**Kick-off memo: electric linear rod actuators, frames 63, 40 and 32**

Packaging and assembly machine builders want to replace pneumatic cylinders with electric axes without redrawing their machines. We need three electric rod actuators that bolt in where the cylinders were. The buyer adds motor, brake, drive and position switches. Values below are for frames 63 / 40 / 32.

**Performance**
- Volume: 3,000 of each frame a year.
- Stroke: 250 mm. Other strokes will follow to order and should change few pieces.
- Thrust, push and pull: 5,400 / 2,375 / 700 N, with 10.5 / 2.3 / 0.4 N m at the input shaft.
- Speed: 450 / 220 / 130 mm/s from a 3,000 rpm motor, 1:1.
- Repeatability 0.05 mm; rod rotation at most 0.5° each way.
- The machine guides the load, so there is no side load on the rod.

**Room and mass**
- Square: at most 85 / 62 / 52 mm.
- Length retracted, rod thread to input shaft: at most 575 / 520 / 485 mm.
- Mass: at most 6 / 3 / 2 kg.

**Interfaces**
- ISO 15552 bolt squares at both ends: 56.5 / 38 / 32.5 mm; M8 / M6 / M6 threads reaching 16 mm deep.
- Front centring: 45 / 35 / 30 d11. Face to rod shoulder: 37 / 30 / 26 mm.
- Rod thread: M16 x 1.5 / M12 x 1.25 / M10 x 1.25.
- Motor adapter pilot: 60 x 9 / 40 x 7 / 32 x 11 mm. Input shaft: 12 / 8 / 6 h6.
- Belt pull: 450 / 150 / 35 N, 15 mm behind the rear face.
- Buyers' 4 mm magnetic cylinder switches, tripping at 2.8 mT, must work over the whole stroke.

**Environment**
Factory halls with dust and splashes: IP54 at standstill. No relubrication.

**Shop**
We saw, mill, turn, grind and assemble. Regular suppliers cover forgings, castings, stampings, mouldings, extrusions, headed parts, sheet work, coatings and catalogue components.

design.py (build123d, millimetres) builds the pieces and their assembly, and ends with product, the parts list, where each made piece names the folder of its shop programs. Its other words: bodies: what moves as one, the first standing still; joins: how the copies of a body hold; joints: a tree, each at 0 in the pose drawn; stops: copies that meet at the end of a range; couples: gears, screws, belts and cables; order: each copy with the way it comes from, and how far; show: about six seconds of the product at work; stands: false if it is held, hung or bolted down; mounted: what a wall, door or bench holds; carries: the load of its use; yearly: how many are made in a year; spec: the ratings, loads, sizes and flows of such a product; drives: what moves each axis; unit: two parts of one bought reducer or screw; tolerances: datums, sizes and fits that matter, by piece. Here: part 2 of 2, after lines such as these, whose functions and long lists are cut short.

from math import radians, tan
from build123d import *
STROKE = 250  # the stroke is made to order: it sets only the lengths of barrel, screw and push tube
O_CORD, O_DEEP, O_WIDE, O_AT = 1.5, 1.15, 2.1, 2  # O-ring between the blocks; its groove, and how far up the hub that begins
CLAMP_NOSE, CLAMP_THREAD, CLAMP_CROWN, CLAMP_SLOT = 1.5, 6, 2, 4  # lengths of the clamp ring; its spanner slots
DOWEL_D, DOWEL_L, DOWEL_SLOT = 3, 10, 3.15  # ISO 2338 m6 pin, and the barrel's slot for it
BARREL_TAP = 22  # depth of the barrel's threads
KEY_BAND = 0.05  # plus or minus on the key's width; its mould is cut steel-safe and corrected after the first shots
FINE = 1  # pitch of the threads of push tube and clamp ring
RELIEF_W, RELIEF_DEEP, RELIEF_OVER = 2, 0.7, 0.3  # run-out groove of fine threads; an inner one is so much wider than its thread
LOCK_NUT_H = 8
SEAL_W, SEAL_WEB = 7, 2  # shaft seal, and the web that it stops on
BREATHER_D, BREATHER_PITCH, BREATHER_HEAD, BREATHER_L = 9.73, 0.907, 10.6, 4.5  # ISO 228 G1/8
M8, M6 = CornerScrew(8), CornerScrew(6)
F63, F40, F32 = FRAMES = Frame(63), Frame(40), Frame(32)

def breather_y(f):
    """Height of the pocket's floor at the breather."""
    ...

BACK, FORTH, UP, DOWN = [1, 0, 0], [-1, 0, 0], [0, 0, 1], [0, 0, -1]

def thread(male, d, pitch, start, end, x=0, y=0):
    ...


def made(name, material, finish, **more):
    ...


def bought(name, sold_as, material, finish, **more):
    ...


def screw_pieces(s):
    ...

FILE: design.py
def frame_pieces(f):
    n, s, face = f.size, f.screw, f.collar_l + f.flange_l
    ball_screw = f"rolled ball screw {f.screw_d} x {f.lead}, class 7, with nut and machined ends, guaranteed at least 90 % efficient at full thrust"
    bearing = f"angular contact ball bearing {f.bearing}, {f.journal_d} x {f.bearing_d} x {f.bearing_w}, {f.contact_angle} degrees, universally matched for light preload"
    hub_top = f.block_l + f.hub_l
    channels = [thread(False, s.d, s.pitch, a, b, x, y) for x, y in f.corners() for a, b in ((0, BARREL_TAP), (f.barrel_l, f.barrel_l - BARREL_TAP))]
    vent = {"male": False, "d": BREATHER_D, "pitch": BREATHER_PITCH, "from": [0, breather_y(f), f.breather_z], "to": [0, f.floor - BREATHER_L, f.breather_z]}
    return {
        **made(f"Barrel {n}", "aluminium 6063-T6", "#e6e4de anodised aluminium", threads=channels),
        **made(f"Front cap {n}", "aluminium A380", "#c4c4c6 paint", threads=[vent]),
        **made(f"Bearing block {n}", "aluminium 6061-T6", "#c3c4cd anodised aluminium", threads=[thread(False, f.clamp_d, FINE, hub_top, hub_top - CLAMP_THREAD)]),
        **made(f"Clamp ring {n}", "structural steel S355", "blackened steel", threads=[thread(True, f.clamp_d, FINE, CLAMP_NOSE, CLAMP_NOSE + CLAMP_THREAD)]),
        **made(f"End block {n}", "aluminium 6061-T6", "#c3c4cd anodised aluminium"),
        **made(f"Gasket {n}", "card", "black rubber"),
        **made(f"Buffer {n}", "rubber NBR", "black rubber"),
        **made(f"Wiper {n}", "TPU", "black plastic"),
        **made(f"Tip bush {n}", "acetal (POM)", "white plastic"),
        **made(f"Guide ring {n}", "acetal (POM)", "white plastic", flexible=True),
        **made(f"Key {n}", "acetal (POM)", "white plastic"),
        **made(f"Nut carrier {n}", "aluminium 6061-T6", "aluminium",
               threads=[thread(False, f.tube_d, FINE, -f.plug_l, -RELIEF_W), thread(False, f.nut_thread, f.nut_pitch, f.nut_seat, f.web + f.run_out_w)]),
        **made(f"Push tube {n}", "stainless steel 304", "stainless steel",
               threads=[thread(False, f.tube_thread, FINE, 0, f.tube_tap), thread(True, f.tube_d, FINE, f.tube_l, f.tube_l - f.tube_tap)]),
        **made(f"Rod end {n}", "stainless steel 303", "stainless steel",
               threads=[thread(True, f.stud_d, f.stud_pitch, -f.stud_l, -f.stud_relief), thread(True, f.tube_thread, FINE, face + f.plug_l, face + RELIEF_W)]),
        **bought(f"Ball screw {n}", ball_screw, "bearing steel 100Cr6", "steel", threads=[thread(True, f.journal_d, f.lock_pitch, f.lock_z + LOCK_NUT_H + 1, f.clamp_z)]),
        **bought(f"Ball nut {n}", ball_screw, "bearing steel 100Cr6", "steel", threads=[thread(True, f.nut_thread, f.nut_pitch, -f.nut_nose, 0)]),
        **bought(f"Bearing outer ring {n}", bearing, "bearing steel 100Cr6", "steel"),
        **bought(f"Bearing inner ring {n}", bearing, "bearing steel 100Cr6", "steel"),
        **bought(f"Support washer {n}", f"support washer DIN 988 {f.journal_d} x {f.washer_d} x {f.washer_t}", "spring steel", "blackened steel"),
        **bought(f"Backing ring {n}", f"support washer DIN 988 {f.backing_bore} x {f.buffer_d} x {f.backing_t}", "spring steel", "blackened steel"),
        **bought(f"Lock nut {n}", f"slotted precision lock nut M{f.journal_d} x {f.lock_pitch}", "steel C45", "blackened steel",
                 threads=[thread(False, f.journal_d, f.lock_pitch, 0, LOCK_NUT_H)]),
        **bought(f"Shaft seal {n}", f"shaft seal DIN 3760 A {f.input_d} x {f.seal_d} x {SEAL_W} NBR", "rubber NBR", "black rubber"),
        **bought(f"Rod bush {n}", f"wrapped plain bush {f.tube_d} x {f.bush_d} x {f.bush_l}, bronze with a PTFE lining", "phosphor bronze", "brass"),
        **bought(f"Magnet ring {n}", f"split magnet ring {f.magnet_seat} x {f.carrier_d} x {f.magnet_w}, NBR-bonded neodymium", "rubber NBR", "#4a3b35 plastic"),
        f"Jam nut {n}": {"bought": f"ISO4035 M{f.stud_d}x{f.stud_pitch}", "finish": "zinc steel"},
        f"Retaining clip {n}": {"bought": f"DIN6799 {f.clip}"},
        f"O-ring {n}": {"bought": f"ORING {f.o_bore}x{O_CORD}", "material": "rubber NBR", "finish": "black rubber"},
    }


def names(f, piece, *numbers):
    """The copies of a piece of this frame."""
    return [f"{piece} {f.size}-{k}" for k in numbers or (1,)]


def shared(f, piece, count):
    """This unit's copies of a piece that several frames use."""
    users = [g for g in FRAMES if g.screw is f.screw or "screw" not in piece]
    return [f"{piece}-{users.index(f) * count + k + 1}" for k in range(count)]


def frame_bodies(f):
    return {
        f"screw {f.size}": [*names(f, "Ball screw"), *names(f, "Bearing inner ring", 1, 2), *names(f, "Support washer", 1, 2), *names(f, "Lock nut"),
                            *names(f, "Tip bush"), *names(f, "Retaining clip")],
        f"rod {f.size}": [*names(f, "Push tube"), *names(f, "Rod end"), *names(f, "Jam nut"), *names(f, "Nut carrier"), *names(f, "Ball nut"),
                          *names(f, "Guide ring", 1, 2), *names(f, "Key", 1, 2), *names(f, "Magnet ring")],
    }


def frame_joins(f):
    n, pins = f.size, shared(f, "Dowel", 3)
    cap, block, carrier = f"Front cap {n}-1", f"Bearing block {n}-1", f"Nut carrier {n}-1"
    return [
        [f"Rod bush {n}-1", cap, "press"], [f"Buffer {n}-1", cap, "press"], [f"Buffer {n}-2", block, "press"],
        [pins[0], cap, "press"], [pins[1], block, "press"], [pins[2], block, "press"],
        [f"Shaft seal {n}-1", f"End block {n}-1", "press"],
        *[[key, carrier, "press"] for key in names(f, "Key", 1, 2)],
        # Thread locker, on the threads that the reversing drive or the buyer's bolts would work loose
        [f"Ball nut {n}-1", carrier, "glue"], [f"Push tube {n}-1", carrier, "glue"], [f"Rod end {n}-1", f"Push tube {n}-1", "glue"],
        [f"Lock nut {n}-1", f"Ball screw {n}-1", "glue"], [f"Clamp ring {n}-1", block, "glue"],
        *[[screw, f"Barrel {n}-1", "glue"] for end in ("Cap", "Rear") for screw in shared(f, f"{end} screw M{f.screw.d}", 4)],
    ]


def frame_joints(f):
    n = f.size
    return [
        {"name": f"stroke {n}", "type": "slide", "on": "housings", "moves": f"rod {n}", "at": f.at().position, "axis": FORTH, "range": f.travel},
        {"name": f"input {n}", "type": "hinge", "on": "housings", "moves": f"screw {n}", "at": f.at(f.bearing_z + f.bearing_w).position, "axis": BACK},
    ]


def key_tolerance(f):
    """The width is gauged across a round end."""
    return {"features": [{"at": [f.key_l / 2, 0, f.key_deep], "size": [-KEY_BAND, KEY_BAND]}]}


def frame_order(f):
    def put(copies, way=None, travel=40):
        return {"put": copies, "from": way, "travel": travel} if way else {"put": copies}

    def one(piece, way=None, travel=40, number=1):
        return put(names(f, piece, number), way, travel)

    def group(name, *steps):
        return {"group": f"{name} {f.size}", "steps": list(steps)}

    def fit(name, way, travel):
        return put([f"@{name} {f.size}"], way, travel)

    pins, full = shared(f, "Dowel", 3), f.rear_z + 80
    return [
        group("cap", one("Front cap"), one("Rod bush", BACK, 70), one("Wiper", FORTH), put(shared(f, "Breather", 1), UP),
              one("Backing ring", BACK), one("Buffer", BACK), put(pins[:1], BACK), one("Gasket", BACK)),
        group("bearing block", one("Bearing block"),
              *[put(names(f, "Bearing outer ring", k) + names(f, "Bearing inner ring", k), BACK, 60) for k in (1, 2)],
              one("Clamp ring", BACK), {"put": names(f, "O-ring"), "in_place": "opened"},
              one("Buffer", FORTH, number=2), put(pins[1:2], FORTH), put(pins[2:], BACK), one("Gasket", FORTH, number=2)),
        group("end block", one("End block"), one("Shaft seal", BACK, 50)),
        group("carrier", one("Nut carrier"),
              *[{"put": [ring], "in_place": "opened"} for ring in names(f, "Magnet ring") + names(f, "Guide ring", 1, 2)],
              one("Key", UP), one("Key", DOWN, number=2)),
        group("unit", put(names(f, "Ball screw") + names(f, "Ball nut")), fit("carrier", FORTH, full), one("Tip bush", FORTH), one("Retaining clip", UP),
              one("Support washer", BACK, 130), fit("bearing block", BACK, 150), one("Support washer", BACK, 100, 2), one("Lock nut", BACK, 100),
              one("Push tube", FORTH, full), one("Rod end", FORTH), one("Barrel", FORTH, full),
              fit("end block", BACK, 100), put(shared(f, f"Rear screw M{f.screw.d}", 4), BACK, 120),
              fit("cap", FORTH, 130), put(shared(f, f"Cap screw M{f.screw.d}", 4), FORTH, 90), one("Jam nut", FORTH)),
        fit("unit", [0, -1, 0], 100),
    ]


# Electrics: the bare units hold no motor, board or cable. The buyer's motor turns the input shaft, and
# the buyer's switches, locked in the barrel's C-slots by their own screws, sense the magnet ring.
product = {
    "name": "Electric rod actuators, frames 63, 40 and 32",
    "yearly": 3000,  # of each frame
    "pieces": {
        **frame_pieces(F63), **frame_pieces(F40), **frame_pieces(F32), **screw_pieces(M8), **screw_pieces(M6),
        **bought("Breather", "slotted sintered bronze breather G1/8", "sintered bronze", "brass", threads=[thread(True, BREATHER_D, BREATHER_PITCH, -BREATHER_L, -0.7)]),
        "Dowel": {"bought": f"ISO2338 {DOWEL_D}x{DOWEL_L}"},
    },
    "bodies": {"housings": [f"Barrel {f.size}-1" for f in FRAMES], **frame_bodies(F63), **frame_bodies(F40), **frame_bodies(F32)},
    "joins": [join for f in FRAMES for join in frame_joins(f)],
    "joints": [joint for f in FRAMES for joint in frame_joints(f)],
    "stops": [{"joint": f"stroke {f.size}", "at": at, "between": names(f, "Nut carrier") + names(f, "Buffer", k)} for f in FRAMES for at, k in zip(f.travel, (2, 1))],
    "couples": [{"follows": f"input {f.size}", "drive": f"stroke {f.size}", "ratio": 360 / f.lead, "between": names(f, "Ball screw") + names(f, "Ball nut"), "unit": True}
                for f in FRAMES],
    "order": [step for f in FRAMES for step in frame_order(f)],
    "tolerances": {f"Key {f.size}": key_tolerance(f) for f in FRAMES},
    "show": [
        {"move": {f"stroke {f.size}": STROKE - f.out for f in FRAMES}, "seconds": 2},
        {"move": {"stroke 63": 60, "stroke 40": 120, "stroke 32": 180}, "seconds": 1.2},
        {"move": {"stroke 63": 180, "stroke 40": 120, "stroke 32": 60}, "seconds": 1.2},
        {"move": {f"stroke {f.size}": 0 for f in FRAMES}, "seconds": 1.6},
    ],
    "drives": [],
    "stands": False,
    "mounted": [f"Front cap {f.size}-1" for f in FRAMES],  # on the buyer's flanges, by the threads in the cap screws' heads
    # A ball screw doesn't lock itself: the buyer's motor or its brake holds this thrust at the input shaft, and is left out.
    # Where a belt drives a vertical load above people, the instructions demand a second brake on the load's own guide
    "carries": [{"on": names(f, "Rod end"), "newtons": f.thrust, "way": BACK} for f in FRAMES],
    "spec": {
        "grams": sum(f.grams for f in FRAMES),
        "ip": 54,
        "work": [{"drive": f"input {f.size}", "by": "motor", "out": f"stroke {f.size}", "travel": STROKE, "newtons": f.thrust, "rated": 1000 * f.torque} for f in FRAMES],
        "loads": [{"joint": f"input {f.size}", "newton_metres": f.torque} for f in FRAMES],
        "mates": [mate for f in FRAMES for mate in ([f"Front cap {f.size}-1", f"holes {f.bolts}"], [f"End block {f.size}-1", f"holes {f.bolts}"],
                                                    [f"Rod end {f.size}-1", f"M{f.stud_d}x{f.stud_pitch}"])],
    },
}
